**Hand-over after the customer visit: radio-controlled tracked robot building kit**

The customer is a toy brand with no factory. It wants a kit made under contract that a child of eight builds into a horned warrior robot on two tracks. The robot carries a sword on its back and drives by radio. The same pieces should rebuild into a tank or a car. It sells mid-shelf against many rivals, so cost matters a great deal.

- Volume: 100,000 kits a year.
- Size, built and standing: at most 230 mm wide, 190 mm deep and 270 mm high, sword included, to fit the shop display.
- Mass: at most 500 g.
- Driving: at least 0.2 m/s on a level floor, turns on the spot, climbs a 10° ramp. At least 30 minutes on a charge.
- Supply: built in, rechargeable, 3.7 V nominal. It charges from the brand's Micro-USB lead, whose grip measures 10.6 x 8.5 mm. Children must not reach the supply without a tool, nor poke anything into it.
- Posing by hand: the head turns at least 25° each way. Both arms swing from 25° back to 50° forward of hanging and stay where they are put.
- Building: no tools. No joint may need more than 30 N to push together or pull apart, and it must survive rebuilding.
- Pieces must mix with the common studless building system: 8.0 mm grid, 4.8 mm pins in 4.9 mm holes, cross axles 4.8 mm across with 1.8 mm webs.
- Use: indoors, on hard floors and short carpet.
- Standards: EN 71-1 and EN IEC 62115.

The handset is a separate job. No cables may show on the outside.

The designer's answer:

**1. What the brief demands of the drive**

At the 500 g limit the robot weighs 4.9 N. A 10° ramp takes 4.9 × sin 10° = 0.85 N, shared by two tracks. Turning on the spot scrubs the tracks sideways. With 96 mm on the floor, tracks 112 mm apart and friction of 0.4, that takes 0.4 × 4.9 × 96 / 4 = 47 N mm, or 0.42 N per track. Turning therefore sets the load about as much as climbing does.

**2. Triangular tracks, with the drive at the top**

A flat loop would put the drive axle 24.5 mm above the floor. The housing for motors and gears reaches 19.9 mm below that axle, so less than 5 mm would stay free under it. I lift the drive sprocket 48 mm above two idlers that stand 96 mm apart. The housing then hangs 53 mm clear, and the triangle reads as a robot's legs.

All three wheels are the same ten-tooth sprocket. The loop needs 96 + 2 × 67.9 + 122 = 353.8 mm, and 29 links of 12.2 mm give exactly that, so there is no tensioner. Each hinge has 0.1 mm of play, which adds up to 3 mm of slack. Rails under each link straddle the teeth with 0.3 mm a side and keep the track on in a spin.

Cranked toe beams reach down in front and behind, 8 mm above the floor. They touch at about 20° of tilt, so they catch a topple and still clear the ramp.

**3. One motor per track, 64:1**

One motor with a steering clutch saves a motor but can't turn the robot on the spot. Each track gets a 130-size brushed motor.

- Three stages of 9 and 36 teeth give 64:1. At 0.43 A the motor runs at about 7,700 rpm, so the sprocket makes 121 rpm and the robot 0.25 m/s.
- Torque at the sprocket is 0.7 × 64 × 0.9³ = 33 N mm, or 1.7 N of pull per track against 0.42 N needed.
- Two stages would leave 0.7 × 16 × 0.81 = 9 N mm, or 0.46 N, with almost nothing over for chain friction.

The driver limits each motor to 0.8 A. That caps the sprocket at 77 N mm and the track pull at 3.9 N. The last tooth then carries 77 / 9 = 8.6 N over 3.1 mm of face.

The motors lie side by side across the housing, 16 mm apart and 15.1 mm over their flats, facing opposite ways. Acetal gears run against nylon ones. The double gears turn on 2 x 11.8 mm needle rollers, and the output gear's journal runs in the shell.

**4. A drive axle that a child can fit**

The axle pushes into a cross socket in the output gear, and only an interference of 0.02 mm keeps it there. That gear is acetal, because nylon swells by more than that in damp air. The push passes through the gear's stub into the gear plate. Struts on the two plates meet in the middle, so the plates share it.

The sprocket hangs 16 mm outside the upright beam's centre. 3.9 N × 16 mm = 62 N mm on a section modulus of 7.5 mm³ gives about 8 MPa; the torque adds 77 × 1.8 / 15 = 9 MPa of shear. Together that is √(8² + 3 × 9²) = 18 MPa, against some 60 MPa at which acetal yields.

**5. A closed module for everything electrical**

Cell, board, motors and gears share one housing of 55.8 x 39.8 x 103.8 mm. Spreading them through the torso would run wires through joints that children take apart. The two ABS shells close with four screws.

The 600 mAh cell lies on foam in its own bay with walls 1.6 mm thick at the root, and no pin hole opens into it. Its leads leave through a slot that runs 26 mm from the right shell's side wall to the seam, and a tongue on the left shell fills 22 mm of that. The cell's plug is larger than the motors' plugs, so it fits neither of their sockets. Three pairs of leads stay inside. The rear opening for the charging plug is 12.5 mm wide and 9.4 mm high at the seam. Its 1° draft takes 0.4 mm by the far side of the 8.5 mm grip, so an opening of 8.8 mm would be 0.1 mm too low there.

**6. Joints that hold and still come apart**

- Pins are slit acetal tubes. Four ribs of 4.95 mm press in the 4.9 mm hole, and a 5.3 mm lip with 35° slopes both ways snaps behind it. I estimate 20 N.
- Axles grip only in a short land, 2 mm long in most cross holes; the rest is drafted and slides. I estimate 25 N at most.
- Beams are ABS, 7.4 x 7.8 mm, cored between the holes. The counterbore is the usual 6.2 mm, which leaves 0.52 mm of wall. One of 5.9 mm would leave about 0.7 mm, but other makers' pins with wider collars would stand proud.

**7. Head, arms and sword**

Servos in the arms would add cost and cables for a pose that a hand can set.

- Shoulder: an arm of about 30 g, centred some 35 mm out, makes 0.3 N × 35 mm = 10 N mm. The pivot pin has ribs in two holes on each side, estimated at 55 N mm. The elbow is a fixed right angle.
- Neck: its axis is upright, so gravity doesn't turn it. One ribbed pin holds it.
- Sword: its two pegs stand four cells apart across and three up, which makes five cells along the blade, so it fits the grid at 37°. Laid level on the right-hand peg, the hilt would make the robot 232 mm wide.

**8. Making 100,000 kits**

One kit needs 58 links, so 5.8 million a year. Printing or machining can't compete at that number, and every plastic piece is injection moulded. Most shapes serve in several places or colours, which saves moulds.

- Beams, axles, crown and helmet sides: two-plate moulds. The beams are drafted from their middle plane.
- Cross blocks: a slide from each side for the cross holes.
- Friction pins: a core from each end. The gate sits on a flat of the collar, so its vestige clears the counterbore.
- Links: parting on the underside, with two slides for pegs and clips.
- Fairings: 1.2 mm skins with a curved parting and two slides.
- Gears: pin gates. Eyes: clear red polycarbonate.
- Board: two-layer FR4, 38 x 35.4 mm.
- Bought: motors, cell, foam pad, needle rollers, screws, switch, connectors and light pipe.

**9. Order of assembly**

In the factory:
1. Load rollers and gears into each shell and screw the gear plate over them.
2. Press the pinions on the motors.
3. Fit light pipe, board, motors and cell into the left shell, and plug in the leads, with the cell's laid over the tip of the tongue.
4. Lower the right shell on, drive four screws and test.

By the child:
1. Pin the track frames to the module.
2. Fit axles, bushes and sprockets, then close the chains round them.
3. Add the chest, the upper frame and the arms.
4. Peg on the sword, and set the head on last.

For service, the drive axles pull out by hand. Once the right drive sprocket, which covers one screw, and the kit pieces that tie the two shells together are off, four screws open the module.

**10. Check against the brief**

- Size: met. 207 mm wide (84 to the left arm, 123 to the sword's pommel), 169 deep, 240 high.
- Mass: 450 g estimated, inside 500; to be weighed.
- Speed: met by calculation, 0.25 m/s at 3.7 V.
- Turning on the spot: met by calculation on hard floors, 1.7 N against 0.42 N per track. Short carpet is to be tested.
- Ramp: the pull is ample, 2 × 1.7 N against 0.85 N, but the hard treads need friction of tan 10° = 0.18. To be tested on smooth boards; if they slip, the links need rubber pads.
- Running time: 600 mAh / 0.87 A = 41 minutes by calculation; to be tested.
- Supply: no access without a tool is met, by the four screws. Poking is a miss: the bay's walls stop a straight probe and the tongue fills most of the slot for the cell's leads, but 26 − 22 = 4 mm of it stay open round the leads, 50 mm above the rear openings and level with the sword's left peg hole. How to close that gap without pinching the leads has to be worked out, and the result probed with bent wire.
- Charging lead: the opening fits, but charging isn't shown until the board's socket is laid out. The far side of the grip lies 11.6 mm from the seam, where the opening is 9.4 − 2 × 11.6 × tan 1° = 9.0 mm high for a grip of 8.5 mm.
- Head: met, 44° one way and 30° the other, where the helmet meets the sword.
- Arms: range met. Both go 30° back; the left reaches 214° forward and the right 58°, where it meets the sword. Holding is to be tested.
- Joints: no tools needed; 20 N a pin and 25 N an axle estimated, which passes 30 N where a piece is pushed onto several at once: the chest takes 2 × 20 + 2 × 25 = 90 N, a miss. Ribs and lips must be eased until every piece stays under 30 N, and all lands but the output gear's shortened, not loosened: a third of their 0.02 mm is finer than the moulds hold. The hold this leaves for arms, sword and drive axles is to be tested, also after many rebuilds.
- Building system: grid (8.0 mm), holes (4.9), pins (4.8 between the ribs), counterbores and axles (4.8, webs 1.8) met. The counterbore's wall, 0.52 mm outside but only 3.55 − 3.13 = 0.42 mm toward the coring, which starts 3.55 mm from the hole's axis, has to be tried in the mould. So has the rim of 0.3 mm that the bevel leaves beside the holes at the module's edges.
- Tank and car: to be tested. The joints allow it, but I have laid out only the robot. Both have to be laid out before release.
- Radio: not shown. The board's radio controller, motor driver and charging socket aren't in the model yet; they have to be laid out and the range tested.
- No visible cables: met, all leads run inside the module.
- EN 71-1 and EN IEC 62115: to be tested, the horn tips first.
- Cost: not costed. Moulds, pieces and assembly must be priced first.

Weak spots still open:
- The push fits need moulds held to about 0.01 mm. That much on both axle and socket leaves 0.02 − 2 × 0.01 = 0 mm to hold the drive axle, so it needs a catch.
- A held motor takes 0.8² × 2.3 = 1.5 W, and the controller's software switches it off after 2 s. If the software hangs, a watchdog resets the controller and so stops the motors, because the cell's thermistor feels only the cell; to be tested with one motor held, then with both. If either gets too hot, each motor needs a thermal cut-out.
- Nothing is sealed against dust or carpet fibres. Should the carpet test wind any round the axles, these need shields.
- Without encoders, straight running depends on two equal motors.

The model below still has the gap round the cell's leads, the tight joints and drive axles without a catch, and it lacks the radio controller, motor driver and charging socket. I won't release it until all of these are put right.

design.py (build123d, millimetres) builds the pieces and their assembly, and ends with product, the parts list, where each made piece names the folder of its shop programs. Its other words: bodies: what moves as one, the first standing still; joins: how the copies of a body hold; joints: a tree, each at 0 in the pose drawn; stops: copies that meet at the end of a range; loops: pins that close a linkage; couples: gears, screws, belts and cables; rolls: how it runs on the floor; cables: drawn only; order: each copy with the way it comes from, and how far; show: about six seconds of the product at work; along: threaded on before the wire is fixed; yearly: how many are made in a year; spec: the ratings, loads, sizes and flows of such a product; drives: what moves each axis; tools: tool points with their payload. Part 1 of 3:

FILE: design.py
"""Tracked ninja robot: the robot form of a radio-controlled kit of beams, pins and cross axles."""

import cmath
import math
from collections import defaultdict
from functools import cache

from build123d import *


# ---- The building system: sizes of the common studless beam, pin and cross-axle standard
GRID = 8.0
BEAM_W, BEAM_T, THIN_T = 7.4, 7.8, 3.8
HOLE_D, SEAT_D, SEAT_H = 4.9, 6.2, 0.8  # pin hole and its counterbore, which takes the collars of other makers' pins
LAND, FLARE = 5.4, 0.04  # the straight middle of a hole, which grips, and how much its ends widen for draft
HOLE_L = 7.0  # a hole that is cored from one side ends here, and the pin's lip snaps behind it
CROSS_D, CROSS_WEB, CROSS_LAND = 4.78, 1.83, 2.0  # cross hole; only its land is straight, the rest is drafted and lets the axle slide
AXLE_D, AXLE_WEB, AXLE_LEAD = 4.8, 1.8, 0.4  # the webs are free; the tips run in a pin hole, and grip in a cross hole's land for a push of 25 N at most
PIN_D, PIN_BORE, PIN_LIP_D, PIN_LIP_L, PIN_LIP_SLOPE = 4.8, 3.1, 5.3, 0.85, 35
PIN_RIB_D, PIN_RIB_AF, PIN_RIB_FROM = 4.95, 3.9, 2.6  # four ribs, the corners of a square, press in the hole where the tube is slit
PIN_COLLAR_D, PIN_SLIT, PIN_SLIT_L, PIN_BLIND = 5.8, 1.3, 6.4, 1.2
PIN_GATE_FLAT = 2.45  # from the axis: the gate lies on a flat of the collar, so that its vestige clears the counterbore
END_PLAY = 0.1  # what a piece falls short of its grid cell
DRAFT = 0.7
POCKET_W, POCKET_H, POCKET_RING = 5.2, 3.2, 7.1  # coring between the holes of a beam
TOE_ANGLE = math.degrees(math.atan2(4, 3))
ARM_L, ARM_AF, ARM_WINDOW = 11.9, 7.0, (5.4, 1.6)  # socket arm of a connector
HEM_ANGLE, BROW_ANGLE, MASK_ANGLE = 112.5, 135, 157.5
ARM_SLIDES = {HEM_ANGLE: 45, BROW_ANGLE: 45, MASK_ANGLE: 90}  # from the middle of the bend: the shop's slides draw only square to each other, not along the arms
ARM_RING, ARM_FLARE = 3.0, 0.7  # so a socket is a closed ring at its mouth, flared toward the slide
BUSH_WAIST, EDGE_GROOVE = 6.7, (0.9, 0.2)

# ---- Tracks
LINKS, LINK_PITCH, LINK_W = 29, 12.2, 38.0  # the loop lies snug on its sprockets; pulled, the play of its hinges gives 3 mm of slack
LINK_FACE, LINK_UNDER, LINK_GAP = 4.8, 2.6, 1.0  # tread and underside above the hinge line; gap between treads
TONGUE_W, TONGUE_L, NOTCH_L, LINK_SIDE_PLAY = 10.8, 2.0, 2.8, 0.25
BAR_D, RAIL_T, RAIL_L, RAIL_DEPTH, RAIL_PLAY, RAIL_LEAD = 3.4, 2.0, 9.2, 3.2, 0.3, (0.9, 1.3)
PEG_D, PEG_L = 2.6, 4.2
CLIP_D, CLIP_T, CLIP_BORE, CLIP_THROAT = 4.8, 2.2, 2.8, 2.0
LINK_WING = [(TONGUE_W / 2 + LINK_SIDE_PLAY + CLIP_T, LINK_UNDER), (LINK_W / 2 - 1.5, LINK_UNDER + 0.2), (LINK_W / 2, LINK_FACE - 1.4)]  # its underside
TREAD_BEVEL = [(LINK_W / 2, LINK_FACE - 0.8), (LINK_W / 2 - 1.0, LINK_FACE)]
TREAD_RIB, TREAD_DEPTH = 1.0, 1.0
SPROCKET_TEETH, TOOTH_W, TOOTH_TIP_W, TOOTH_RISE, TOOTH_FLANK = 10, 3.8, 2.2, 1.3, 30
TOOTH_PLAY, ROOT_PLAY = 0.5, 0.1  # of a link's bar in its seat
DRUM_D, DRUM_W, DRUM_WALL = 30.0, 15.8, 1.5
PITCH_R = LINK_PITCH / 2 / math.sin(math.pi / SPROCKET_TEETH)
AXLE_Z = PITCH_R + LINK_FACE  # row 0 of the grid
TRACK_I, IDLER_J, DRIVE_K = 7, 6, 6  # grid places of the track's middle, the idlers and the drive axle
FIRST_HINGE = 16.5  # behind the front idler, on the floor
LINK_BEND = (-78, 11)  # what two links allow

# ---- Panels
PANEL_T, PANEL_R, PANEL_W, PANEL_TIP_R, PANEL_NECK = 1.2, 30.0, 19.9, 3.0, 3.0  # wall, radius of the face, width from the edge holes
PANEL_SEAM = BEAM_T / 2 - PANEL_R + math.sqrt((PANEL_R - PANEL_T) ** 2 - PANEL_W**2)  # height of the rim
SHORT_PANEL, LONG_PANEL, PANEL_POCKET = 5, 7, 7.0
PANEL_TIP = {SHORT_PANEL: 2.8, LONG_PANEL: 1.8}  # the point that the tip's radius rounds off
PANEL_RIM = {SHORT_PANEL: [(26.5, 18.5)], LONG_PANEL: [(54.5, 3.0), (44.0, 14.3)]}
PANEL_HOLE, PANEL_END_HOLES = (1.5 * GRID, 2 * GRID), [(0, 0), (GRID, -GRID), (2 * GRID, -GRID)]  # (x, y) and (y, z)
PANEL_CORE = [(4.0, 2.3), (9.5, 1.0), (15.5, -2.2), (15.0, -3.9), (12.0, -4.9), (8.0, -3.9), (4.2, -3.3)]
CHEST_T, CHEST_EAVE, CHEST_SIDE, CHEST_WING, CHEST_NECK = 1.5, 2.0, 28.6, 35.9, 4.5
CHEST_CURVE = [(-3.7, CHEST_EAVE), (2.0, 9.0), (11.8, 11.8)]  # (y, z) from the pin holes
RACK_MODULE, RACK_TEETH = 1.0, 8
CHEEK = [(6.5, 4.0), (10.6, -16.0), (12.5, -35.5)]  # outer face of the helmet's side, from its upper hole
CHEEK_FRONT, CHEEK_BACK, HELMET_T = 17.0, 3.8, 1.6
CROWN = [(-10.0, 6.2), (2.0, 9.0), (14.5, 11.6)]  # top of the crown, from its hole
CROWN_W = 18.0
GUARD_W, GUARD_L, GUARD_RIM, GUARD_MIDDLE = 24.0, 55.0, 1.1, (-4.0, -23.0)  # neck guard, placed from its pin
GUARD_R, GUARD_APEX, GUARD_STEM = 240.0, (-50.0, -27.0), 19.0  # its curve, the (y, z) of its deepest line, the cored length of its ear
GUARD_PADS, GUARD_PAD_H = [(-8.0, -2.0), (-14.8, -8.8)], 0.4  # two raised fields below the ear

# ---- Head and ornaments
RIM_D, RIM_W, RIM_BORE, RIM_BED, RIM_BACK_D, RIM_SPOKES, RIM_HUB_L = 30.0, 14.0, 24.4, 26.6, 28.4, 6, 6.0
EYE_D, EYE_H, EYE_SKIRT, EYE_T = 15.8, 7.8, 3.0, 1.3
HORN = [(1.5, 0.0, 7.6, 4.4), (7.0, -0.5, 7.6, 4.2), (13.0, -1.6, 5.8, 3.4), (18.8, -3.4, 2.2, 1.8)]  # height, lean, width, thickness
HORN_FLUTES = [((-2.1, 10.5), 9), ((0.4, 9.5), 7)]
HUB_D, HUB_W, HUB_RIB_D, HUB_BED, HUB_DISH, HUB_GAP, HUB_LAND = 17.6, 14.0, 16.6, 13.6, 6.0, 5.2, 5.2
POMMEL_D, POMMEL_WAIST, POMMEL_L = 10.6, 7.6, 14.8
NECK_GEAR_TEETH = 12

# ---- Power module, with heights from row 0 and (y, z) places
CASE_X, CASE_FRONT, CASE_BACK, CASE_LOW, CASE_TOP = 27.9, -11.9, 27.9, 28.1, 131.9
CASE_T, CASE_R, CASE_DRAFT, RIB_T, RAIL_W = 1.8, 1.5, 0.55, 1.4, 9.4
SIDE_HOLES = [(0, 4), (1, 4), (0, 12), (0, 14), (-1, 13), (-1, 16)]  # (j, k) on the grid
LIP_ROOM = PIN_LIP_D + 0.2  # the groove for a pin's lip behind a hole that lies beside a wall
FRONT_HOLES = {4: (1,), 12: (3,), 15: (2,)}  # k: i
BACK_HOLES = {1: (1, 12), -1: (3, 15)}  # side: (i, k), for the sword
TOP_HOLE = 2
FRONT_SLOTS, FRONT_SLOT_K, FRONT_SLOT = (1.7, 14.3, 17.7), 4, (2.0, 5.4, 0.8)  # coring beside the lowest holes: x, row, and its size
LABEL_X, LABEL_Z, LABEL_DEPTH = 17.0, (39.0, 52.5), 0.4  # recess for the rating label
LEAD_IN = 0.4
MODULE, PINION_TEETH, WHEEL_TEETH, ADDENDUM, SHIFT, BACKLASH = 0.5, 9, 36, 0.95, 0.35, 0.11
STAGE = WHEEL_TEETH / PINION_TEETH
RUN_PLAY = 0.2
OUTPUT_CENTRES = MODULE * (PINION_TEETH + WHEEL_TEETH) / 2
CENTRES = OUTPUT_CENTRES + RUN_PLAY / 4  # the two fast stages are set wide: the next stage can push a gear toward its pinion by the play of its bore
GEAR_Y = (CASE_FRONT + CASE_BACK) / 2
OUTPUT = (0, DRIVE_K * GRID)
SECOND = (GEAR_Y, OUTPUT[1] + math.sqrt(OUTPUT_CENTRES**2 - GEAR_Y**2))
FIRST = (GEAR_Y, SECOND[1] + CENTRES)
MOTOR_AT = {side: (GEAR_Y * (1 - side), FIRST[1] + math.sqrt(CENTRES**2 - GEAR_Y**2)) for side in (1, -1)}  # left and right motor
PLATE_X, PLATE_T = 14.5, 2.0
PLATE_OUTLINE = [(-3.5, 43), (22, 43), (22, 58), (25.5, 66), (25.5, 90.5), (17.5, 90.5), (17.5, 84.5), (-1.5, 84.5), (-1.5, 90.5), (-9.5, 90.5), (-9.5, 66), (-1.5, 64.5), (-1.5, 54), (-3.5, 51)]
PLATE_SCREWS, PLATE_SCREW_L, PLATE_PILOT, STRUT_W = [(-5.5, 87), (21.5, 87), (18.2, 46.8)], 6.5, 0.8, 5.0  # each post of the shell enters the plate by the pilot's depth
PINION_X, FIRST_X, SECOND_X, OUTPUT_X = (16.7, 19.4), (17.2, 18.7, 21.6), (19.3, 20.8, 24.7), (21.4, 24.5, 24.9)  # faces of the teeth, and of the output's hub
SHAFT_D, SHAFT_L, SHAFT_X, SHAFT_SEAT = 2.0, 11.8, 15.1, 2.04  # DIN 5402 needle roller, shut in with end play between two blind seats
KNURL_D, KNURL_ROOT, KNURL_RIBS, PINION_BORE = 2.05, 1.85, 12, 1.97
STUB_D, STUB_X, JOURNAL_D, SOCKET_X = 3.0, 15.9, 7.2, 22.9
GATE_ROOM_D, GATE_ROOM_H = 1.8, 0.5  # a recess in the floor of the stub's seat clears the gate's vestige; the stub bears on its rim
MOTOR_D, MOTOR_FLATS, MOTOR_L, MOTOR_CAP, MOTOR_TABS = 20.1, 15.1, 25.0, 5.0, 3.0  # 130 can motor
MOTOR_BOSS, MOTOR_BOSS_H, MOTOR_TAIL, MOTOR_TAIL_H, MOTOR_SHAFT_L, MOTOR_TAB_AT = 6.15, 1.6, 10.0, 2.3, 9.0, 7.6
MOTOR_RPM, MOTOR_RATED, MOTOR_STALL, STAGE_EFFICIENCY = 13000, 0.0007, 0.0037, 0.9
MOTOR_VOLTS, MOTOR_OHMS, MOTOR_IDLE_AMPS = 3.7, 2.3, 0.15
SUPPLY_OHMS, DRIVER_OHMS, SENSE_OHMS, SENSE_VOLTS = 0.5, 0.45, 0.25, 0.2  # cell, fuse and transistor; a bridge; its current limit
SCREWS = [((19.5, 33.9), 270), ((-6.1, 60.0), 180), ((22.1, 108.0), 0), ((15.5, 126.1), 90)]  # place, way to the nearest wall
SCREW_D, SCREW_L, SCREW_HEAD_D, SCREW_HEAD_H, SCREW_PILOT = 2.2, 9.5, 4.2, 1.8, 1.7
BOSS_D, SPIGOT, SCREW_SEAT = 4.5, 1.5, 3.3
CELL_T, CELL_W, CELL_L, CELL_Y, CELL_Z, FOAM_T, FOAM_SQUEEZE = 6.0, 30.0, 41.5, 8.0, 103.5, 1.5, 0.65
BAY_T, BAY_Y, BAY_Z = 1.6, (CELL_Y - FOAM_T + FOAM_SQUEEZE, CELL_Y + CELL_T), (CELL_Z - CELL_W / 2 - 0.3, CELL_Z + CELL_W / 2 + 0.3)  # the cell's bay, inside
CELL_LEAD_Z, LEAD_SLOT, SLOT_TONGUE = CELL_Z - 6, 4.6, 22.0  # the tongue's length past the seam
BOARD_W, BOARD_L, BOARD_T, BOARD_R, BOARD_Z, BOARD_POSTS = 38.0, 35.4, 1.2, 1.0, 38.5, [(-10.8, -7.3), (18.5, 20.5)]
USB_X, SWITCH_X, SWITCH_Y = 6.3, -5.0, BOARD_L / 2 - 2.5
SWITCH_SIZE, KNOB_W, KNOB_L, SWITCH_TRAVEL = (8.6, 4.4, 4.7), 2.0, 4.0, 2.0  # C&K OS102011MA1Q
SOCKETS = {"left": ("Motor", -10.0, -2.2), "right": ("Motor", 10.0, 2.0), "cell": ("Cell", -9.8, 4.4)}  # from the board's middle
SOCKET_SIZE = {"Motor": (5.9, 4.5, 6.0), "Cell": (7.4, 5.75, 7.0)}  # JST PH and XH, two ways: the cell's plug fits no motor socket
PLUG_RISE, LEAD_PITCH, LEAD_D = {"Motor": 2.0, "Cell": 2.8}, {"Motor": 2.0, "Cell": 2.5}, 0.9
WINDOW_X, WINDOW_Z = {1: 12.5, -1: 7.5}, {1: (36.3, 45.7), -1: (40.5, 43.6)}  # for a Micro-USB plug's grip, 10.6 x 8.5, and for the switch's knob
LAMP_X, LAMP_Z, PIPE_D, PIPE_RIBS, PIPE_HEAD, PIPE_L = 15.4, BOARD_Z + BOARD_T + 0.5, 2.8, 2.95, 3.3, 1.8  # a light pipe shows the lamp beside the charging socket

# ---- Pose
SHOULDER_K, RIGHT_ARM_LIFT = 14, 28.5
SHOULDER_RANGE, NECK_RANGE = {1: (-30, 214), -1: (-30, 58)}, (-44, 30)  # each ends where pieces meet
GUARD_TILT = {1: 20, -1: 35}  # the right neck guard is tilted further, to pass over the sword
SWORD_ANGLE = 90 - TOE_ANGLE
SHOW_RUN, SHOW_STEP = 72, 2

MIN_Z = (Align.CENTER, Align.CENTER, Align.MIN)
MAX_Z = (Align.CENTER, Align.CENTER, Align.MAX)


# ---------------------------------------------------------------- shared features


def polar(radius, degrees):
    return radius * math.cos(math.radians(degrees)), radius * math.sin(math.radians(degrees))


def turned(profile, axis=Axis.Z):
    """A body of revolution from (radius, place along the axis) corners."""
    with BuildPart() as body:
        with BuildSketch(Plane.XZ):
            Polygon(*(p if axis == Axis.Z else p[::-1] for p in profile), align=None)
        revolve(axis=axis)
    return body.part


def cross(across, web, stretch=0):
    with BuildSketch() as outline:
        Rectangle(across + 1 + stretch, web)
        Rectangle(web + stretch, across + 1)
        if stretch:
            SlotCenterToCenter(stretch, across, mode=Mode.INTERSECT)
        else:
            Circle(across / 2, mode=Mode.INTERSECT)
    return outline.sketch


@cache
def cross_hole(below=GRID / 2 + END_PLAY, above=GRID / 2 + END_PLAY, land=CROSS_LAND):
    """Along z, so far below and above the middle of its land."""
    with BuildPart() as hole:
        for z in sorted({-below, -min(below, land / 2), land / 2, above}):
            wider = 2 * max(abs(z) - land / 2, 0) * math.tan(math.radians(DRAFT))
            with BuildSketch(Plane.XY.offset(z)):
                add(cross(CROSS_D + wider, CROSS_WEB + wider))
        loft(ruled=True)
    return hole.part


def cross_socket(depth=GRID):
    """A blind cross hole that rises from z = 0; its land is at the bottom."""
    return Pos(0, 0, CROSS_LAND / 2 + AXLE_LEAD) * cross_hole(CROSS_LAND / 2 + AXLE_LEAD, depth - CROSS_LAND / 2 - AXLE_LEAD, CROSS_LAND + 2 * AXLE_LEAD)


@cache
def pin_hole(both_ends=True):
    """Along z through one grid cell, counterbored at +z and, if both_ends, at -z."""
    r, seat, end = HOLE_D / 2, BEAM_T / 2 - SEAT_H, GRID / 2 + END_PLAY
    half = [(r, LAND / 2), (r + FLARE / 2, seat), (SEAT_D / 2, seat), (SEAT_D / 2 + FLARE, end), (0, end)]
    return turned(([(x, -z) for x, z in half[::-1]] if both_ends else [(0, -end), (r, -end)]) + half)


def coring(spots):
    """The waisted pockets between neighbouring holes."""
    with BuildSketch() as pockets:
        for k, a in enumerate(spots):
            for b in spots[:k]:
                if abs(math.dist(a, b) - GRID) < 0.01:
                    with Locations(((a[0] + b[0]) / 2, (a[1] + b[1]) / 2)):
                        Rectangle(GRID - POCKET_W / 2, POCKET_W, rotation=math.degrees(math.atan2(b[1] - a[1], b[0] - a[0])))
        with Locations(*spots):
            Circle(POCKET_RING / 2, mode=Mode.SUBTRACT)
    return pockets.sketch


def row(kinds, start=(0, 0), angle=0):
    """Holes on the grid, one a letter: o takes a pin, + a cross axle."""
    return [((round(start[0] + polar(k * GRID, angle)[0], 6), round(start[1] + polar(k * GRID, angle)[1], 6)), kind) for k, kind in enumerate(kinds)]


def beam(*rows, thick=BEAM_T):
    """A beam of one or more rows of holes along z, drafted from its middle plane."""
    holes = dict(hole for holes in rows for hole in holes)
    with BuildPart() as part:
        with BuildSketch():
            for holes_in_row in rows:
                a, b = Vector(holes_in_row[0][0]), Vector(holes_in_row[-1][0])
                SlotCenterPoint((a + b) / 2, b, BEAM_W)
        extrude(amount=thick / 2, taper=DRAFT)
        if thick == BEAM_T:
            extrude(Pos(0, 0, thick / 2) * coring(list(holes)), -POCKET_H, taper=DRAFT, mode=Mode.SUBTRACT)
        mirror(about=Plane.XY)
        for kind, hole in (("o", pin_hole()), ("+", cross_hole())):
            if spots := [spot for spot in holes if holes[spot] == kind]:
                with Locations(*spots):
                    add(hole, mode=Mode.SUBTRACT)
    return part.part


def cross_block(kinds):
    """A row of holes along x from the origin: o takes a pin along z, + a cross axle along y. Each end is round about its own hole."""
    spots = {kind: [spot for spot, its in row(kinds) if its == kind] for kind in "o+"}
    with BuildPart() as part:
        for plane, other, width, how in ((Plane.XY, "+", BEAM_W, {"taper": DRAFT}), (Plane.XZ, "o", BEAM_T, {"mode": Mode.INTERSECT})):
            first, last = -GRID * (kinds[0] == other), GRID * (len(kinds) - (kinds[-1] != other))
            with BuildSketch(plane):
                SlotCenterPoint(((first + last) / 2, 0), (last, 0), width)
            extrude(amount=GRID / 2 + END_PLAY, both=True, **how)
        if "oo" in kinds:
            for side in (1, -1):
                extrude(Pos(0, 0, side * BEAM_T / 2) * coring(spots["o"]), -side * POCKET_H, taper=DRAFT, mode=Mode.SUBTRACT)
        with Locations(*spots["o"]):
            add(pin_hole(), mode=Mode.SUBTRACT)
        with Locations(*spots["+"]):
            add(cross_hole(), rotation=(90, 0, 0), mode=Mode.SUBTRACT)
    return part.part


def radial(angle, offset=0.0):
    """The plane square to a spoke at that angle."""
    return Plane((*polar(offset, angle), 0), x_dir=(0, 0, 1), z_dir=(*polar(1, angle), 0))


def connector(*angles):
    """A pin hole along z, and an arm at each angle."""
    with BuildPart() as part:
        with BuildSketch():
            Circle(BEAM_W / 2)
        extrude(amount=BEAM_T / 2, taper=DRAFT, both=True)
        for angle in angles:
            with BuildSketch(radial(angle, 0.5)):
                RegularPolygon(ARM_AF / 2, 8, major_radius=False, rotation=22.5)
            extrude(amount=ARM_L - 0.5)
        add(pin_hole(), mode=Mode.SUBTRACT)
    return part.part


def arm_channel():
    """The inner end of a socket along x, open toward -z."""
    r, h, end, lean = CROSS_D / 2, GRID / 2, ARM_L - ARM_RING, GRID * math.tan(math.radians(DRAFT))
    with BuildPart() as channel:
        with BuildSketch(Plane.YZ):
            add(cross(CROSS_D, CROSS_WEB))
            Polygon((-r, 0), (-r - lean / 2, -h), (r + lean / 2, -h), (r, 0), align=None)
        extrude(amount=ARM_L)
        with BuildSketch(Plane.XZ):
            Polygon((h - lean, -h), (end + lean, -h), (end, h), (h, h), align=None)
        extrude(amount=GRID, both=True, mode=Mode.INTERSECT)
    return channel.part


def arm_mouth(angle):
    """The outer end of that socket, in a connector of that angle."""
    lean = ARM_SLIDES[angle] - angle / 2
    flare, way = ARM_RING * math.tan(math.radians(abs(lean) + DRAFT)), math.copysign(1, lean)
    with BuildPart() as mouth:
        for x, stretch in ((ARM_L - ARM_RING, END_PLAY / 2), (ARM_L, END_PLAY / 2 + flare)):
            with BuildSketch(Plane.YZ.offset(x)):
                with Locations((way * stretch / 2, 0)):
                    add(cross(CROSS_D, CROSS_WEB, stretch))
        loft(ruled=True)
        if flare > ARM_FLARE:  # a notch where it would leave a thin wall
            with Locations((ARM_L, way * GRID / 2, 0)):
                Box(ARM_RING * (1 - ARM_FLARE / flare), GRID / 2, CROSS_WEB, align=(Align.MAX, Align.CENTER, Align.CENTER))
    return mouth.part


def angled_connector(angle):
    """Its arms lie on both sides of x, and each takes a cross axle one cell deep."""
    with BuildPart() as sockets:
        add([arm_channel(), arm_mouth(angle)], rotation=(0, 0, angle / 2))
        mirror(about=Plane.XZ)
    with BuildPart() as part:
        add(connector(angle / 2, -angle / 2))
        add(sockets.part, mode=Mode.SUBTRACT)
    return part.part


def axle_stock(start, end, lead_in=(True, True)):
    """A length of cross axle along x."""
    with BuildPart() as stock:
        extrude(Plane.YZ.offset(start) * cross(AXLE_D, AXLE_WEB), end - start)
        faces = stock.faces().sort_by(Axis.X)
        chamfer([edge for face, lead in zip((faces[0], faces[-1]), lead_in) if lead for edge in face.edges()], AXLE_LEAD)
    return stock.part


def axle(cells):
    return axle_stock(END_PLAY, cells * GRID - END_PLAY)


def collar_disc(start, end):
    return turned([(0, start), (PIN_COLLAR_D / 2, start), (PIN_COLLAR_D / 2, end), (0, end)], Axis.X)


def pin_collar(start, end):
    with BuildPart() as ring:
        add(collar_disc(start, end))
        split(bisect_by=Plane.XZ.offset(-PIN_GATE_FLAT))
    return ring.part


def pin_stem(cells, way):
    """A ribbed pin along x, from its collar outward. Its lip slopes both ways and fades toward the slit: some 20 N push it in or pull it out."""
    r, lip, end = PIN_D / 2, PIN_LIP_D / 2, cells * GRID - END_PLAY
    root, slope = end - PIN_LIP_L, (lip - r) / math.tan(math.radians(PIN_LIP_SLOPE))
    with BuildPart() as stem:
        add(turned([(radius, way * x) for radius, x in ((0, SEAT_H), (r, SEAT_H), (r, root), (lip, root + slope), (lip, end - slope), (r, end), (0, end))], Axis.X))
        with BuildSketch(Plane.YZ):
            SlotOverall(PIN_LIP_D + 0.06, HOLE_D)
        extrude(amount=way * (end + 1), mode=Mode.INTERSECT)
        for cell in range(cells):
            with BuildSketch(Plane.YZ.offset(way * (cell * GRID + PIN_RIB_FROM))):
                Rectangle(PIN_RIB_AF, PIN_RIB_AF)
                Circle(PIN_RIB_D / 2, mode=Mode.INTERSECT)
            extrude(amount=way * ((GRID + LAND) / 2 - PIN_RIB_FROM))
    return stem.part


def pin_bore(start, end):
    """Drafted, from the tip at end."""
    narrower = abs(end - start) * math.tan(math.radians(CASE_DRAFT))
    return turned([(0, start), (PIN_BORE / 2 - narrower, start), (PIN_BORE / 2, end), (0, end)], Axis.X)


def slits(cells, way):
    """The open slit at a stem's tip and, in a stem of two cells, a closed one under the inner ribs."""
    end = cells * GRID - END_PLAY
    with BuildPart() as cut:
        with BuildSketch():
            for near, far in [(end - PIN_SLIT_L, end + PIN_SLIT), (PIN_BLIND, end - PIN_SLIT_L - PIN_BLIND)][:cells]:
                with Locations((way * (near + far) / 2, 0)):
                    SlotOverall(far - near, PIN_SLIT)
        extrude(amount=GRID / 2, both=True)
    return cut.part


def friction_pin(short, long):
    """A slit tube along x with its collar at the origin, so many cells toward -x and toward +x."""
    first, last = END_PLAY - short * GRID, long * GRID - END_PLAY
    with BuildPart() as part:
        add([pin_collar(-SEAT_H, SEAT_H), pin_stem(short, -1), pin_stem(long, 1)])
        add([pin_bore(0, first), pin_bore(0, last)], mode=Mode.SUBTRACT)
        add([slits(short, -1), slits(long, 1)], mode=Mode.SUBTRACT)
    return part.part


def axle_pin(cells):
    """A friction pin toward -x and a cross axle toward +x."""
    first = END_PLAY - GRID
    with BuildPart() as part:
        add([pin_collar(-SEAT_H, 0), pin_stem(1, -1)])
        add([pin_bore(-PIN_BLIND, first), slits(1, -1)], mode=Mode.SUBTRACT)
        add(axle_stock(0, (cells - 1) * GRID - END_PLAY, (False, True)))
    return part.part


def bush(length, flange):
    h, r, waist = length / 2, BEAM_W / 2, BUSH_WAIST / 2
    half = [(waist, h - flange - 0.3), (r, h - flange), (r, h), (0, h)]
    with BuildPart() as part:
        add(turned([(x, -z) for x, z in half[::-1]] + half))
        add(cross_hole(), mode=Mode.SUBTRACT)
    return part.part


def gear_outline(teeth, shift, module=MODULE):
    """Involute teeth of 20 degrees, the first on +x."""
    pitch, pressure = module * teeth / 2, math.radians(20)
    base, tip, root = pitch * math.cos(pressure), pitch + module * (ADDENDUM + shift), pitch - module * (1.3 - shift)
    involute = lambda angle: math.tan(angle) - angle
    thick = module * (math.pi / 2 + 2 * shift * math.tan(pressure)) - BACKLASH * (shift <= 0)
    half = lambda r: math.degrees(thick / (2 * pitch) + involute(pressure) - involute(math.acos(min(base / r, 1))))
    flank = [max(base, root), (max(base, root) + tip) / 2, tip]
    with BuildSketch() as outline:
        with BuildLine():
            for k in range(teeth):
                mid, following = 360 * k / teeth, 360 * (k + 1) / teeth
                for side in (-1, 1):
                    ThreePointArc(*(polar(r, mid + side * half(r)) for r in flank))
                    if root < base:
                        Line(polar(root, mid + side * half(base)), polar(base, mid + side * half(base)))
                Line(polar(tip, mid - half(tip)), polar(tip, mid + half(tip)))
                Line(polar(root, mid + half(root)), polar(root, following - half(root)))
        make_face()
    return outline.sketch


# ---------------------------------------------------------------- beams, blocks and connectors


def make_beam_3():
    return beam(row("ooo"))


def make_beam_5():
    return beam(row("o" * 5))


def make_beam_7():
    return beam(row("o" * 7))


def make_beam_9():
    return beam(row("o" * 9))


def make_beam_15():
    return beam(row("o" * 15))


def make_toe_beam():
    return beam(row("oooooo+", angle=180), row("oo+", angle=TOE_ANGLE))


def make_t_beam():
    return beam(row("ooo", (0, -GRID), 90), row("ooo"))


def make_l_beam():
    return beam(row("o" * 5), row("ooo", angle=90))


def make_finger():
    return beam(row("ooo+"), row("oo", angle=90))


def make_thin_link():
    with BuildPart() as link:
        add(beam(row("++"), thick=THIN_T))
        for side in (1, -1):
            with BuildSketch(Plane.XZ.offset(side * BEAM_W / 2)):
                with Locations((GRID / 2, 0)):
                    SlotOverall(GRID, EDGE_GROOVE[0])
            extrude(amount=-side * EDGE_GROOVE[1], taper=45, mode=Mode.SUBTRACT)
    return link.part


def make_thin_corner():
    return beam(row("+o+"), row("++", angle=90), thick=THIN_T)


def make_cross_block_2():
    return cross_block("+o")


def make_cross_block_3():
    return cross_block("+oo")


def make_cross_block_4():
    return cross_block("+ooo")


def make_cross_block_5():
    return cross_block("+oooo")


def make_neck_block():
    return cross_block("o+o")


def make_wrist_block():
    return cross_block("+o+o")


def make_end_connector():
    with BuildPart() as part:
        add(connector(0))
        add(radial(0, GRID / 2) * cross_socket(), mode=Mode.SUBTRACT)
        for side in (1, -1):  # windows on the axle
            with BuildSketch(Plane.XZ.offset(side * ARM_AF / 2)):
                with Locations((GRID, 0)):
                    Rectangle(*ARM_WINDOW)
            extrude(amount=-side * (ARM_AF - CROSS_D) / 2 - side * 0.3, taper=DRAFT, mode=Mode.SUBTRACT)
    return part.part


def make_hem_connector():
    return angled_connector(HEM_ANGLE)


def make_brow_connector():
    return angled_connector(BROW_ANGLE)


def make_mask_connector():
    return angled_connector(MASK_ANGLE)


def make_axle_star():
    with BuildPart() as part:
        with BuildSketch():
            Circle(BEAM_T / 2)
        extrude(amount=BEAM_T / 2, taper=DRAFT, both=True)
        with PolarLocations(0, 3):
            add(axle_stock(2.8, ARM_L, (False, True)))
        add(cross_hole(), mode=Mode.SUBTRACT)
    return part.part


def make_pin_2():
    return friction_pin(1, 1)


def make_pin_3():
    return friction_pin(1, 2)


def make_pivot_pin():
    """The shoulder: ribs in two holes on each side hold some 55 N mm, five times the arm's moment."""
    return friction_pin(2, 2)


def make_axle_pin_2():
    return axle_pin(2)


def make_axle_pin_3():
    return axle_pin(3)


def make_axle_2():
    return axle(2)


def make_axle_3():
    return axle(3)


def make_axle_4():
    return axle(4)


def make_axle_6():
    return axle(6)


def make_stop_axle():
    with BuildPart() as part:
        add(axle_stock(END_PLAY, 5 * GRID + 2, (False, True)))
        add(collar_disc(0, SEAT_H))
    return part.part


def make_bush():
    return bush(BEAM_T, 1.4)


def make_half_bush():
    return bush(THIN_T, 1.0)


def make_sleeve():
    with BuildPart() as part:
        with BuildSketch():
            RegularPolygon(ARM_AF / 2, 8, major_radius=False, rotation=22.5)
        extrude(amount=GRID - END_PLAY, both=True)
        add(cross_hole(GRID, GRID, 2 * (CROSS_LAND + AXLE_LEAD)), mode=Mode.SUBTRACT)  # a land for each axle
    return part.part


# ---------------------------------------------------------------- tracks


def make_track_link():
    """x across, z toward the ground; the bar and its pegs at y = 0, the clips one pitch on."""
    tongue, notch, tread = TONGUE_W / 2, TONGUE_W / 2 + LINK_SIDE_PLAY, LINK_WING + TREAD_BEVEL
    front, back, middle = LINK_GAP / 2, LINK_PITCH - LINK_GAP / 2, LINK_PITCH / 2
    inner, lean, (wide, high) = TOOTH_W / 2 + RAIL_PLAY, (LINK_UNDER + RAIL_DEPTH) * math.tan(math.radians(DRAFT)), RAIL_LEAD
    with BuildPart() as rails:  # they reach down beside the teeth, nearly to the drum, and their bevels gather a tooth that comes in askew
        with BuildSketch(Plane.XZ):
            Polygon((inner - lean / 2, LINK_UNDER), (inner + lean / 3, high - RAIL_DEPTH), (inner + wide, -RAIL_DEPTH), (inner + RAIL_T - lean, -RAIL_DEPTH), (inner + RAIL_T, LINK_UNDER), align=None)
            mirror(about=Plane.YZ)
        extrude(amount=LINK_PITCH, both=True)
        with BuildSketch(Plane.YZ):
            Polygon((0, LINK_UNDER), (-0.9, -1.2), (0.3, -RAIL_DEPTH), (RAIL_L - 1, -RAIL_DEPTH), (RAIL_L - lean, -1.2), (RAIL_L, LINK_UNDER), align=None)
        extrude(amount=tongue, both=True, mode=Mode.INTERSECT)
    with BuildPart() as link:
        with BuildSketch(Plane.XZ.offset(-front)):
            Polygon(*tread, *((-x, z) for x, z in tread[::-1]), align=None)
        extrude(amount=front - back)
        with Locations((0, LINK_PITCH, 0)):
            Box(2 * notch, 2 * NOTCH_L, 2 * LINK_PITCH, mode=Mode.SUBTRACT)
        with Locations((0, (front - TONGUE_L) / 2, LINK_UNDER)):
            Box(TONGUE_W, TONGUE_L + front, LINK_FACE - LINK_UNDER, align=MIN_Z)
        with BuildSketch(Plane.YZ):  # the bar that the sprocket pulls
            Circle(BAR_D / 2)
            Rectangle(BAR_D, LINK_UNDER, align=(Align.CENTER, Align.MIN))
        extrude(amount=tongue, both=True)
        add(rails.part)
        for side in (1, -1):
            add(turned([(0, side * tongue), (PEG_D / 2, side * tongue), (PEG_D / 2, side * (tongue + PEG_L - 0.5)), (PEG_D / 2 - 0.4, side * (tongue + PEG_L)), (0, side * (tongue + PEG_L))], Axis.X))
            with BuildSketch(Plane.YZ.offset(side * notch)):
                with Locations((LINK_PITCH, 0)):
                    Circle(CLIP_D / 2)
                    Polygon((-CLIP_D / 2 + 0.1, 0), (-LINK_GAP / 2, 0), (-LINK_GAP / 2, LINK_UNDER), (-CLIP_D / 2 - 0.5, LINK_UNDER), align=None)
                    Circle(CLIP_BORE / 2, mode=Mode.SUBTRACT)
                    mouth = [(CLIP_THROAT / 2, 0), (CLIP_THROAT / 2, -1.2), (PEG_D / 2 + 0.3, -CLIP_D / 2)]
                    Polygon(*((-y, z) for y, z in mouth), *mouth[::-1], align=None, mode=Mode.SUBTRACT)
            extrude(amount=side * CLIP_T)
        with BuildSketch(Plane.XY.offset(LINK_FACE)):  # tread pattern
            with Locations(*((side * 13.0, middle + way * 2.3) for side in (1, -1) for way in (1, -1))):
                RectangleRounded(8.0, 4.6 - TREAD_RIB, 0.5)
            with Locations((0, 3.0)):
                Rectangle(12.0, LINK_PITCH - NOTCH_L - 3.0, align=(Align.CENTER, Align.MIN))
            with Locations((0, 3.0 - TREAD_RIB)):
                RectangleRounded(TONGUE_W - 2 * TREAD_RIB, 3 * TONGUE_L, 0.5, align=(Align.CENTER, Align.MAX))
            with Locations((GRID, middle), (-GRID, middle)):
                Circle(POCKET_RING / 2 + 0.2, mode=Mode.SUBTRACT)
        extrude(amount=-TREAD_DEPTH, mode=Mode.SUBTRACT)
        with Locations((GRID, middle, LINK_FACE), (-GRID, middle, LINK_FACE)):
            Cylinder(HOLE_D / 2, LINK_FACE - LINK_UNDER, align=MAX_Z, mode=Mode.SUBTRACT)
            Cylinder(SEAT_D / 2, SEAT_H, align=MAX_Z, mode=Mode.SUBTRACT)
    return link.part


def make_sprocket():
    """A seat for a link's bar lies on +x."""
    r, h, web, hub, seat = DRUM_D / 2, DRUM_W / 2, DRUM_WALL / 2, BEAM_W / 2, BAR_D / 2 + TOOTH_PLAY
    lean = h * math.tan(math.radians(DRAFT))
    half = [(0, h), (hub, h), (hub + lean, web), (r - DRUM_WALL - lean, web), (r - DRUM_WALL, h), (r - lean, h)]
    rim = [(r - DRUM_WALL / 2, TOOTH_W / 2), (PITCH_R - TOOTH_RISE / 2, TOOTH_W / 2), (PITCH_R + TOOTH_RISE, TOOTH_TIP_W / 2)]
    with BuildPart() as teeth:
        add(turned([*rim, *((x, -z) for x, z in rim[::-1])]))
        with BuildSketch():
            with PolarLocations(PITCH_R + TOOTH_PLAY - ROOT_PLAY, SPROCKET_TEETH):
                Circle(seat)
                foot = polar(seat, 90 + TOOTH_FLANK)
                top = (foot[0] + polar(4, TOOTH_FLANK)[0], foot[1] + polar(4, TOOTH_FLANK)[1])
                Polygon((foot[0], -foot[1]), (top[0], -top[1]), top, foot, align=None)
        extrude(amount=TOOTH_W, both=True, mode=Mode.SUBTRACT)
    with BuildPart() as sprocket:
        add(turned([*half, (r, 0), *((x, -z) for x, z in half[::-1])]))
        add(teeth.part)
        with PolarLocations(GRID, 4):
            Cylinder(HOLE_D / 2, DRUM_W, mode=Mode.SUBTRACT)
        add(cross_hole(GRID, GRID), mode=Mode.SUBTRACT)
    return sprocket.part


# ---------------------------------------------------------------- panels


def under_skin(inset):
    """All that lies under a fairing's outer face, less inset."""
    with BuildPart() as room:
        with BuildSketch(Plane.YZ.offset(-2 * GRID)):
            with Locations((0, BEAM_T / 2 - PANEL_R)):
                Circle(PANEL_R - inset)
                Rectangle(PANEL_R, PANEL_R - inset, align=(Align.MAX, Align.MIN))
        extrude(amount=(LONG_PANEL + 4) * GRID)
    return room.part


def panel_pocket(width, floor):
    """A column over the fairing's face hole that runs out through the rim."""
    with BuildPart() as column:
        with BuildSketch(Plane.XY.offset(floor)):
            SlotCenterPoint((PANEL_HOLE[0], PANEL_HOLE[1] + GRID / 2), PANEL_HOLE, width)
        extrude(amount=BEAM_T - floor, taper=-2 * DRAFT)
    return column.part


def panel_edge_holes(cells):
    return [(k + 0.5) * GRID for k in range(2, min(cells - 1, 5))]


@cache
def fairing(cells):
    """x runs from the wide end to the tip, y from the straight edge across, z out of the face."""
    length, edge, low, holes = cells * GRID - END_PLAY, -BEAM_T / 2, -GRID - BEAM_T / 2, panel_edge_holes(cells)
    half_hole = pin_hole(False).split(Plane.XY.offset(GRID / 2 - HOLE_L - 0.15))
    with BuildPart() as skin:
        with BuildSketch(Plane.XY.offset(-GRID)) as plan:
            Polygon((END_PLAY, edge), (length + PANEL_TIP[cells], edge), *PANEL_RIM[cells], (2 * GRID + 1, PANEL_W), (END_PLAY, PANEL_W), align=None)
            fillet(plan.vertices().filter_by_position(Axis.X, 3 * GRID, 2 * length), PANEL_TIP_R)
        extrude(amount=2 * GRID)
        add(under_skin(PANEL_T), mode=Mode.SUBTRACT)
    with BuildPart() as block:  # at the wide end, with three holes along x
        with BuildSketch(Plane.YZ) as lobes:
            Polygon((edge, GRID), (edge, -BEAM_T / 2), (PANEL_NECK, -BEAM_T / 2), (GRID / 2, low), (PANEL_W - 0.2, low), (PANEL_W, PANEL_SEAM), (PANEL_W, GRID), align=None)
            fillet(lobes.vertices().group_by(Axis.Y)[0] + lobes.vertices().group_by(Axis.Y)[2].sort_by(Axis.X)[:1], BEAM_W / 2)
        extrude(amount=GRID)
        with BuildSketch(Plane.XZ):
            Polygon((END_PLAY, low), (HOLE_L - 0.1, low), (HOLE_L + END_PLAY, GRID / 2), (END_PLAY, GRID / 2), align=None)
        extrude(amount=3 * GRID, both=True, mode=Mode.INTERSECT)
    with BuildPart() as rail:  # along the straight edge
        with BuildSketch(Plane.XZ.offset(-edge)) as outline:
            first, last = holes[0] - BEAM_W / 2, holes[-1] + BEAM_W / 2
            Polygon((first - 0.1, GRID / 2), (first, -BEAM_W / 2), (last, -BEAM_W / 2), (last + 0.1, GRID / 2), align=None)
            fillet(outline.vertices().group_by(Axis.Y)[0], BEAM_W / 2 - 0.2)
        extrude(amount=GRID, dir=(0, 1, 0))
        with BuildSketch(Plane.YZ):
            Polygon((edge, -GRID / 2), (edge + HOLE_L - 0.15, -GRID / 2), (edge + HOLE_L, GRID / 2), (edge, GRID / 2), align=None)
        extrude(amount=length, mode=Mode.INTERSECT)
    with BuildPart() as panel:
        add(panel_pocket(PANEL_POCKET + 2 * PANEL_T, -GRID / 2 - PANEL_T))
        Box(length, PANEL_W, 3 * GRID, align=(Align.MIN, Align.MIN, Align.CENTER), mode=Mode.INTERSECT)
        with Locations((0, 0, -BEAM_T / 2)):  # room for what lies under the face
            Box(length, 3 * GRID - 2 * END_PLAY, GRID, align=(Align.MIN, Align.CENTER, Align.MAX), mode=Mode.SUBTRACT)
        with BuildSketch(Plane.XY.offset(low)):
            with Locations(PANEL_HOLE):
                Circle(BEAM_W / 2 - 0.1)
        extrude(amount=BEAM_T - 0.5, taper=-DRAFT)
        add([skin.part, block.part, rail.part])
        add(under_skin(0), mode=Mode.INTERSECT)
        add(panel_pocket(PANEL_POCKET, -GRID / 2 - END_PLAY), mode=Mode.SUBTRACT)
        with Locations((*PANEL_HOLE, -GRID)):
            add(pin_hole(), mode=Mode.SUBTRACT)
        with Locations(*(Pos(GRID / 2, y, z) * Rot(0, -90, 0) for y, z in PANEL_END_HOLES)):
            add(half_hole, mode=Mode.SUBTRACT)
        with Locations(*(Pos(x, 0, 0) * Rot(90, 0, 0) for x in holes)):
            add(half_hole, mode=Mode.SUBTRACT)
        with BuildSketch(Plane.YZ) as core:  # coring of the end block
            Polygon(*PANEL_CORE, align=None)
            fillet(core.vertices(), 0.6)
        extrude(amount=HOLE_L - PANEL_T, taper=1, mode=Mode.SUBTRACT)
    return panel.part


def other_hand(part, plane=Plane.XZ):
    with BuildPart() as twin:
        add(part)
        mirror(about=plane, mode=Mode.REPLACE)
    return twin.part


def make_short_panel_a():
    return fairing(SHORT_PANEL)


def make_short_panel_b():
    return other_hand(fairing(SHORT_PANEL))


def make_long_panel_a():
    return fairing(LONG_PANEL)


def make_long_panel_b():
    return other_hand(fairing(LONG_PANEL))


def chest_hood(inset, past=0.0):
    """The chest panel above its eaves, inset from the outside; past: how far it runs on at the back."""
    (y0, z0), (y1, z1), (y2, z2) = CHEST_CURVE
    side = CHEST_SIDE - inset
    with BuildPart() as hood:
        with BuildSketch(Plane.XY.offset(CHEST_EAVE)):
            with BuildLine():
                Line((0, y0 - 1), (side, y0 - 1))
                Line((side, y0 - 1), (side, 0))
                ThreePointArc((side, 0), (side + 1.8, 5.5), (CHEST_WING - inset, y2 - 2 + inset))
                Polyline((CHEST_WING - inset, y2 - 2 + inset), (CHEST_WING - inset, y2 + 1 + past), (0, y2 + 1 + past))
                mirror(about=Plane.YZ)
            make_face()
        extrude(amount=z2, taper=1.5)
        with BuildSketch(Plane.YZ):
            with BuildLine():
                ThreePointArc((y0 + inset * 1.1, z0), (y1 + inset * 0.55, z1 - inset * 0.85), (y2, z2 - inset))
                Polyline((y2, z2 - inset), *([(y2 + past, z2 - inset)] if past else []), (y2 + past + 0.2, z0), (y0 + inset * 1.1, z0))
            make_face()
        extrude(amount=CHEST_WING + 1, both=True, mode=Mode.INTERSECT)
    return hood.part


def chest_pockets(width, floor):
    with BuildPart() as pockets:
        for side in (1, -1):
            with BuildSketch(Plane.XY.offset(floor)):
                SlotCenterPoint((side * 3 * GRID, -GRID / 2), (side * 3 * GRID, 0), width)
            extrude(amount=2 * GRID, taper=-1)
    return pockets.part


def make_chest_panel():
    spots = [(side * 3 * GRID, 0) for side in (1, -1)]
    with BuildPart() as room:
        add(chest_hood(CHEST_T, GRID))
        add(chest_pockets(BEAM_W + 1.6, CHEST_EAVE - 1), mode=Mode.SUBTRACT)
    with BuildPart() as panel:
        add(chest_hood(0))
        add(room.part, mode=Mode.SUBTRACT)
        with BuildSketch(Plane.XY.offset(CHEST_EAVE)):  # front wall and the two bosses
            with Locations((0, CHEST_CURVE[0][0])):
                Rectangle(6 * GRID, CHEST_T * 1.1, align=(Align.CENTER, Align.MIN))
            with Locations(*spots):
                Circle(BEAM_W / 2)
        extrude(amount=-CHEST_EAVE - BEAM_T / 2, taper=DRAFT)
        add(chest_pockets(SEAT_D + 0.4, BEAM_T / 2), mode=Mode.SUBTRACT)
        with BuildSketch(Plane.XY.offset(CHEST_EAVE)):  # neckline
            with Locations((0, CHEST_CURVE[2][0] + 0.5)):
                Ellipse(3 * GRID, CHEST_NECK + 0.5)
        extrude(amount=2 * GRID, mode=Mode.SUBTRACT)
        with Locations(*spots):
            add(pin_hole(), mode=Mode.SUBTRACT)
    return panel.part


def make_rack():
    pitch, depth = math.pi * RACK_MODULE, 2.25 * RACK_MODULE
    top, foot = (pitch / 4 + way * RACK_MODULE * math.tan(math.radians(20)) for way in (1, -1.25))
    with BuildPart() as rack:
        with BuildSketch():
            SlotCenterToCenter(6 * GRID, BEAM_W)
        extrude(amount=BEAM_T / 2, taper=DRAFT, both=True)
        with BuildSketch(Plane.XZ):
            with Locations((0, BEAM_T / 2)), GridLocations(pitch, 0, RACK_TEETH, 1):
                Polygon((-foot, -depth), (foot, -depth), (top, 0), (-top, 0), align=None)
        extrude(amount=GRID, both=True, mode=Mode.SUBTRACT)
        with BuildSketch(Plane.XY.offset(-BEAM_T / 2)):
            RectangleRounded(3 * GRID, BEAM_W - 2.8, 0.6)
        extrude(amount=BEAM_T - depth - 1.3, taper=1, mode=Mode.SUBTRACT)
        with GridLocations(6 * GRID, 0, 2, 1):
            add(pin_hole(), mode=Mode.SUBTRACT)
        with GridLocations(4 * GRID, 0, 2, 1):
            add(cross_hole(), rotation=(90, 0, 0), mode=Mode.SUBTRACT)
    return rack.part


def leaf(curve, inward, back, front):
    """A curved plate along z: its outer face runs through three points, and it thins by the draft away from z = 0."""
    with BuildPart() as plate:
        for z in (-back, 0, front):
            thinner = abs(z) * math.tan(math.radians(DRAFT))
            ends = [(Vector(curve[1]) - Vector(spot)).normalized() * thinner if spot != curve[1] else Vector() for spot in curve]
            outer, inner = ([Vector(spot) + end + Vector(inward) * depth for spot, end in zip(curve, ends)] for depth in (thinner, HELMET_T - thinner))
            with BuildSketch(Plane.XY.offset(z)):
                with BuildLine():
                    ThreePointArc(*outer)
                    Line(outer[2], inner[2])
                    ThreePointArc(*inner[::-1])
                    Line(inner[0], outer[0])
                make_face()
        loft(ruled=True)
    return plate.part


def lug(spot, to):
    """A pin hole along z on a web."""
    with BuildPart() as boss:
        with BuildSketch():
            with Locations(spot):
                Circle(GRID / 2 - 0.05)
            SlotCenterPoint((Vector(spot) + Vector(to)) / 2, to, HELMET_T)
        extrude(amount=BEAM_T / 2, taper=DRAFT, both=True)
        with Locations(spot):
            add(pin_hole(), mode=Mode.SUBTRACT)
    return boss.part


@cache
def make_cheek_a():
    """The helmet's side: x outward, y up, z forward."""
    with BuildPart() as cheek:
        add(leaf(CHEEK, (-1, 0), CHEEK_BACK, CHEEK_FRONT + 1))
        with BuildSketch(Plane.YZ):
            Polygon((5, -GRID), (5, CHEEK_FRONT - 5), (-6, CHEEK_FRONT), (-24, CHEEK_FRONT), (-37, CHEEK_FRONT - 1.5), (-37, -GRID), align=None)
        extrude(amount=2 * GRID, mode=Mode.INTERSECT)
        add(lug((0, 0), (6.4, 0)))
        add(lug((0, -2 * GRID), (9.6, -2 * GRID)))
    return cheek.part


def make_cheek_b():
    return other_hand(make_cheek_a(), Plane.YZ)


def make_crown():
    """Half of the helmet's top: x toward the middle of the head, y up."""
    with BuildPart() as crown:
        add(leaf(CROWN, (0, -1), CROWN_W / 2, CROWN_W / 2))
        add(lug((0, 0), (0, 7.5)))
    return crown.part

def guard_curve(depth):
    """All on the face's side of a surface that lies depth behind the neck guard's rim."""
    with BuildPart() as room:
        with Locations((0, GUARD_APEX[0], GUARD_APEX[1] + GUARD_R)):
            Cylinder(GUARD_R + depth, 3 * GUARD_W, rotation=(0, 90, 0))
    return room.part


def ear_coring():
    return patch(PANEL_T - BEAM_W / 2, BEAM_W / 2 - PANEL_T, -GUARD_STEM, -GRID / 2 - 0.2)


@cache
def make_neck_guard_a():
    """A curved, rimmed plate that hangs behind the head on an ear: x outward, y up, z toward the face."""
    behind = Plane.XY.offset(GUARD_APEX[1] - GRID / 2)
    with BuildPart() as dish:
        with BuildSketch(behind):
            with Locations(GUARD_MIDDLE):
                RectangleRounded(GUARD_W - 2.6, GUARD_L - 2.6, 0.8)
                Rectangle(GUARD_W, PANEL_T, mode=Mode.SUBTRACT)
        extrude(amount=2 * GRID)
        add(guard_curve(GUARD_RIM), mode=Mode.INTERSECT)
    with BuildPart() as pads:
        with BuildSketch(behind):
            add([patch(-BEAM_W / 2, BEAM_W / 2, *ends) for ends in GUARD_PADS])
        extrude(amount=2 * GRID)
        add(guard_curve(GUARD_RIM - GUARD_PAD_H), mode=Mode.SUBTRACT)
    with BuildPart() as ear:
        with BuildSketch(behind):
            Rectangle(GRID + 0.4, GRID + 0.2)
        extrude(amount=5 * GRID, taper=CASE_DRAFT)
        with BuildSketch(Plane.YZ):
            Circle(BEAM_T / 2)
            Rectangle(GRID + 1, 4 * GRID, align=(Align.CENTER, Align.MAX))
        extrude(amount=GRID, both=True, mode=Mode.INTERSECT)
        for side in (1, -1):
            with BuildSketch(Plane.YZ.offset(side * (GRID / 2 + 0.2))):
                add(ear_coring())
            extrude(amount=-side * (GRID - HELMET_T) / 2, taper=1, mode=Mode.SUBTRACT)
    with BuildPart() as guard:
        with BuildSketch(behind):
            with Locations(GUARD_MIDDLE):
                RectangleRounded(GUARD_W, GUARD_L, 1.5)
        extrude(amount=2 * GRID)
        add([guard_curve(0), dish.part], mode=Mode.SUBTRACT)
        add([ear.part, pads.part])
        add(guard_curve(GUARD_RIM + HELMET_T), mode=Mode.INTERSECT)
        add(pin_hole(), rotation=(0, 90, 0), mode=Mode.SUBTRACT)
    return guard.part


def make_neck_guard_b():
    return other_hand(make_neck_guard_a(), Plane.YZ)


# ---------------------------------------------------------------- head, hands and sword


def make_eye_rim():
    """A wheel rim; z runs from its back to its front."""
    r, bed, bore, back, floor = RIM_D / 2, RIM_BED / 2, RIM_BORE / 2, RIM_BACK_D / 2, RIM_HUB_L
    outside = [(back - 0.2, 0), (back, 1.3), (bed, 1.7), (bed, 8.2), (r - 0.6, 8.5), (r - 0.6, 9.6), (bed + 0.3, 9.9), (bed + 0.3, 11.2), (r, 11.5), (r - 0.1, RIM_W - 0.5), (r - 0.6, RIM_W)]
    inside = [(bore + 0.5, RIM_W), (bore, RIM_W - 0.6), (bore - 0.1, 10.5), (bore - 0.6, 10.2), (bore - 0.8, floor), (0, floor), (0, 0), (BEAM_W / 2, 0), (BEAM_W / 2 + 0.1, floor - 1.6), (bore - 0.8, floor - 1.6), (bore - 0.5, 0)]
    with BuildPart() as rim:
        add(turned(outside + inside))
        with BuildSketch(Plane.XY.offset(floor - 1.7)) as windows:
            Circle(bore - 0.9)
            Circle(bore / 2, mode=Mode.SUBTRACT)
            with PolarLocations(0, RIM_SPOKES // 2, angular_range=180):
                Rectangle(RIM_D, 4.6, mode=Mode.SUBTRACT)
            fillet(windows.vertices(), 0.5)
        extrude(amount=1.8, mode=Mode.SUBTRACT)
        with Locations((0, 0, RIM_HUB_L - CROSS_LAND / 2 - 0.4)):
            add(cross_hole(GRID), mode=Mode.SUBTRACT)
    return rim.part


def dome(inset):
    r, flat = EYE_D / 2 - inset, BEAM_W / 2 - 0.2
    with BuildPart() as solid:
        with BuildSketch(Plane.XZ):
            with BuildLine():
                ThreePointArc((r - 0.1, EYE_SKIRT), (r - 1.5 + inset / 4, EYE_H - 1.9 - inset * 0.7), (flat, EYE_H - inset))
                Polyline((flat, EYE_H - inset), (0, EYE_H - inset), (0, 0), (r, 0), (r - 0.1, EYE_SKIRT))
            make_face()
        revolve(axis=Axis.Z)
    return solid.part


def make_eye():
    with BuildPart() as room:
        add(dome(EYE_T))
        Cone(BEAM_W / 2 - 0.1, BEAM_W / 2 + 0.05, EYE_H, align=MIN_Z, mode=Mode.SUBTRACT)
        with Locations((0, 0, 1)), PolarLocations(5.0, 4, 45):  # four studs that show through the dome
            Cone(1.85, 2.0, EYE_H, align=MIN_Z, mode=Mode.SUBTRACT)
    with BuildPart() as eye:
        add(dome(0))
        add([room.part, Pos(0, 0, EYE_H / 2) * cross_hole()], mode=Mode.SUBTRACT)
    return eye.part


def make_horn():
    """The cross hole runs along x and the blade rises along y."""
    with BuildPart() as horn:
        for height, lean, width, thick in HORN:
            with BuildSketch(Plane.XZ.offset(-height)):
                with Locations((lean, 0)):
                    RectangleRounded(width, thick, 0.4 * thick)
        loft()
        Cylinder(BEAM_W / 2, BEAM_T, rotation=(0, 90, 0))
        for side in (1, -1):
            with BuildSketch(Plane.XY.offset(side * 1.2)):  # flutes
                for spot, length in HORN_FLUTES:
                    with Locations(spot):
                        SlotOverall(length, 1.0, rotation=98)
            extrude(amount=side * 1.5, mode=Mode.SUBTRACT)
        add(cross_hole(), rotation=(0, 90, 0), mode=Mode.SUBTRACT)
    return horn.part


def make_hub():
    """A small wheel hub, for the mask's filters and the muzzles; z runs from its back to its dish."""
    r, rib, bed, floor = HUB_D / 2, HUB_RIB_D / 2, HUB_BED / 2, HUB_W - HUB_DISH
    outside = [(rib - 0.1, 0), (rib, 1.2), (bed, 1.5), (bed, 3.6), (rib, 3.9), (rib, 5.1), (bed, 5.4), (bed, floor - 1.2), (r, floor - 0.2), (r - 0.15, HUB_W)]
    inside = [(r - 1.2, HUB_W), (r - 1.4, floor + 0.8), (bed - 1, floor), (0, floor), (0, 0), (BEAM_W / 2 - 0.3, 0), (BEAM_W / 2 - 0.2, floor - 2), (bed - 1.4, floor - 2), (bed - 1.2, 0)]
    with BuildPart() as hub:
        add(turned(outside + inside))
        with Locations((0, 0, floor + 0.6)), PolarLocations(bed - 1.1, 6, 30):
            Cylinder(0.8, 1.2, align=MAX_Z, mode=Mode.SUBTRACT)
        with Locations((0, 0, HUB_LAND)):
            add(cross_hole(GRID), mode=Mode.SUBTRACT)
    return hub.part


def make_neck_gear():
    with BuildPart() as gear:
        extrude(gear_outline(NECK_GEAR_TEETH, 0, 1), BEAM_T / 2, both=True)
        add(cross_hole(), mode=Mode.SUBTRACT)
    return gear.part


def make_pommel():
    r, waist, rib, pitch = POMMEL_D / 2, POMMEL_WAIST / 2, 1.9, (POMMEL_L - 1.9) / 3
    ribs = [corner for k in range(4) for corner in ((waist, k * pitch - 0.5), (r, k * pitch), (r, k * pitch + rib), (waist, k * pitch + rib + 0.5))]
    with BuildPart() as pommel:
        add(turned([(0, 0), *ribs[1:-1], (0, POMMEL_L)]))
        with Locations((0, 0, POMMEL_L / 2)):
            add(cross_hole(GRID, GRID), mode=Mode.SUBTRACT)
    return pommel.part


def make_hilt():
    """The guard lies along y; the tang runs toward -x and ends in a cross axle."""
    with BuildPart() as hilt:
        with BuildSketch(Plane.YZ):
            SlotCenterToCenter(3 * GRID, BEAM_T + END_PLAY)
        extrude(amount=GRID / 2, both=True)
        with BuildSketch():
            Rectangle(BEAM_T, 5 * GRID)
        extrude(amount=GRID / 2, taper=DRAFT, both=True, mode=Mode.INTERSECT)
        with BuildSketch():
            with Locations((-1.45 * GRID, 0)):
                RectangleRounded(2.1 * GRID, BEAM_W, 0.8)
        extrude(amount=BEAM_W / 2, taper=DRAFT, both=True)
        with BuildSketch():
            with Locations((-1.5 * GRID, 0)), GridLocations(GRID / 2, 0, 3, 1):
                Rectangle(1.45, 4.6)
        extrude(amount=GRID / 2, taper=-DRAFT, both=True, mode=Mode.SUBTRACT)
        add(turned([(0, -2.4 * GRID), (AXLE_D / 2 + 0.1, -2.4 * GRID), (AXLE_D / 2 - 0.2, -3.5 * GRID + END_PLAY), (0, -3.5 * GRID + END_PLAY)], Axis.X))
        add(axle_stock(END_PLAY - 4.5 * GRID, END_PLAY - 3.5 * GRID, (True, False)))
        with Locations((-GRID, 0, 0), (-2 * GRID, 0, 0)):
            add(cross_hole(), rotation=(90, 0, 0), mode=Mode.SUBTRACT)
        with GridLocations(0, GRID, 1, 2):
            add(cross_hole(), mode=Mode.SUBTRACT)
        with GridLocations(0, 3 * GRID, 1, 2):
            add(pin_hole(False), rotation=(0, 90, 0), mode=Mode.SUBTRACT)
    return hilt.part


# ---------------------------------------------------------------- power module

WALL_X = CASE_X - CASE_T


def post(outline, tip):
    """A rib or boss that stands on the side wall and ends at x = tip."""
    return extrude(Plane.YZ.offset(WALL_X + 0.2) * outline, WALL_X + 0.2 - tip, dir=(-1, 0, 0), taper=CASE_DRAFT, mode=Mode.PRIVATE)


def hollow(outline, tip):
    """The room inside a post, open at its tip."""
    return extrude(Plane.YZ.offset(WALL_X) * outline, WALL_X - tip + 0.1, dir=(-1, 0, 0), taper=-CASE_DRAFT, mode=Mode.PRIVATE)


def patch(y0, y1, z0, z1):
    with BuildSketch() as outline:
        with Locations(((y0 + y1) / 2, (z0 + z1) / 2)):
            Rectangle(abs(y1 - y0), abs(z1 - z0))
    return outline.sketch
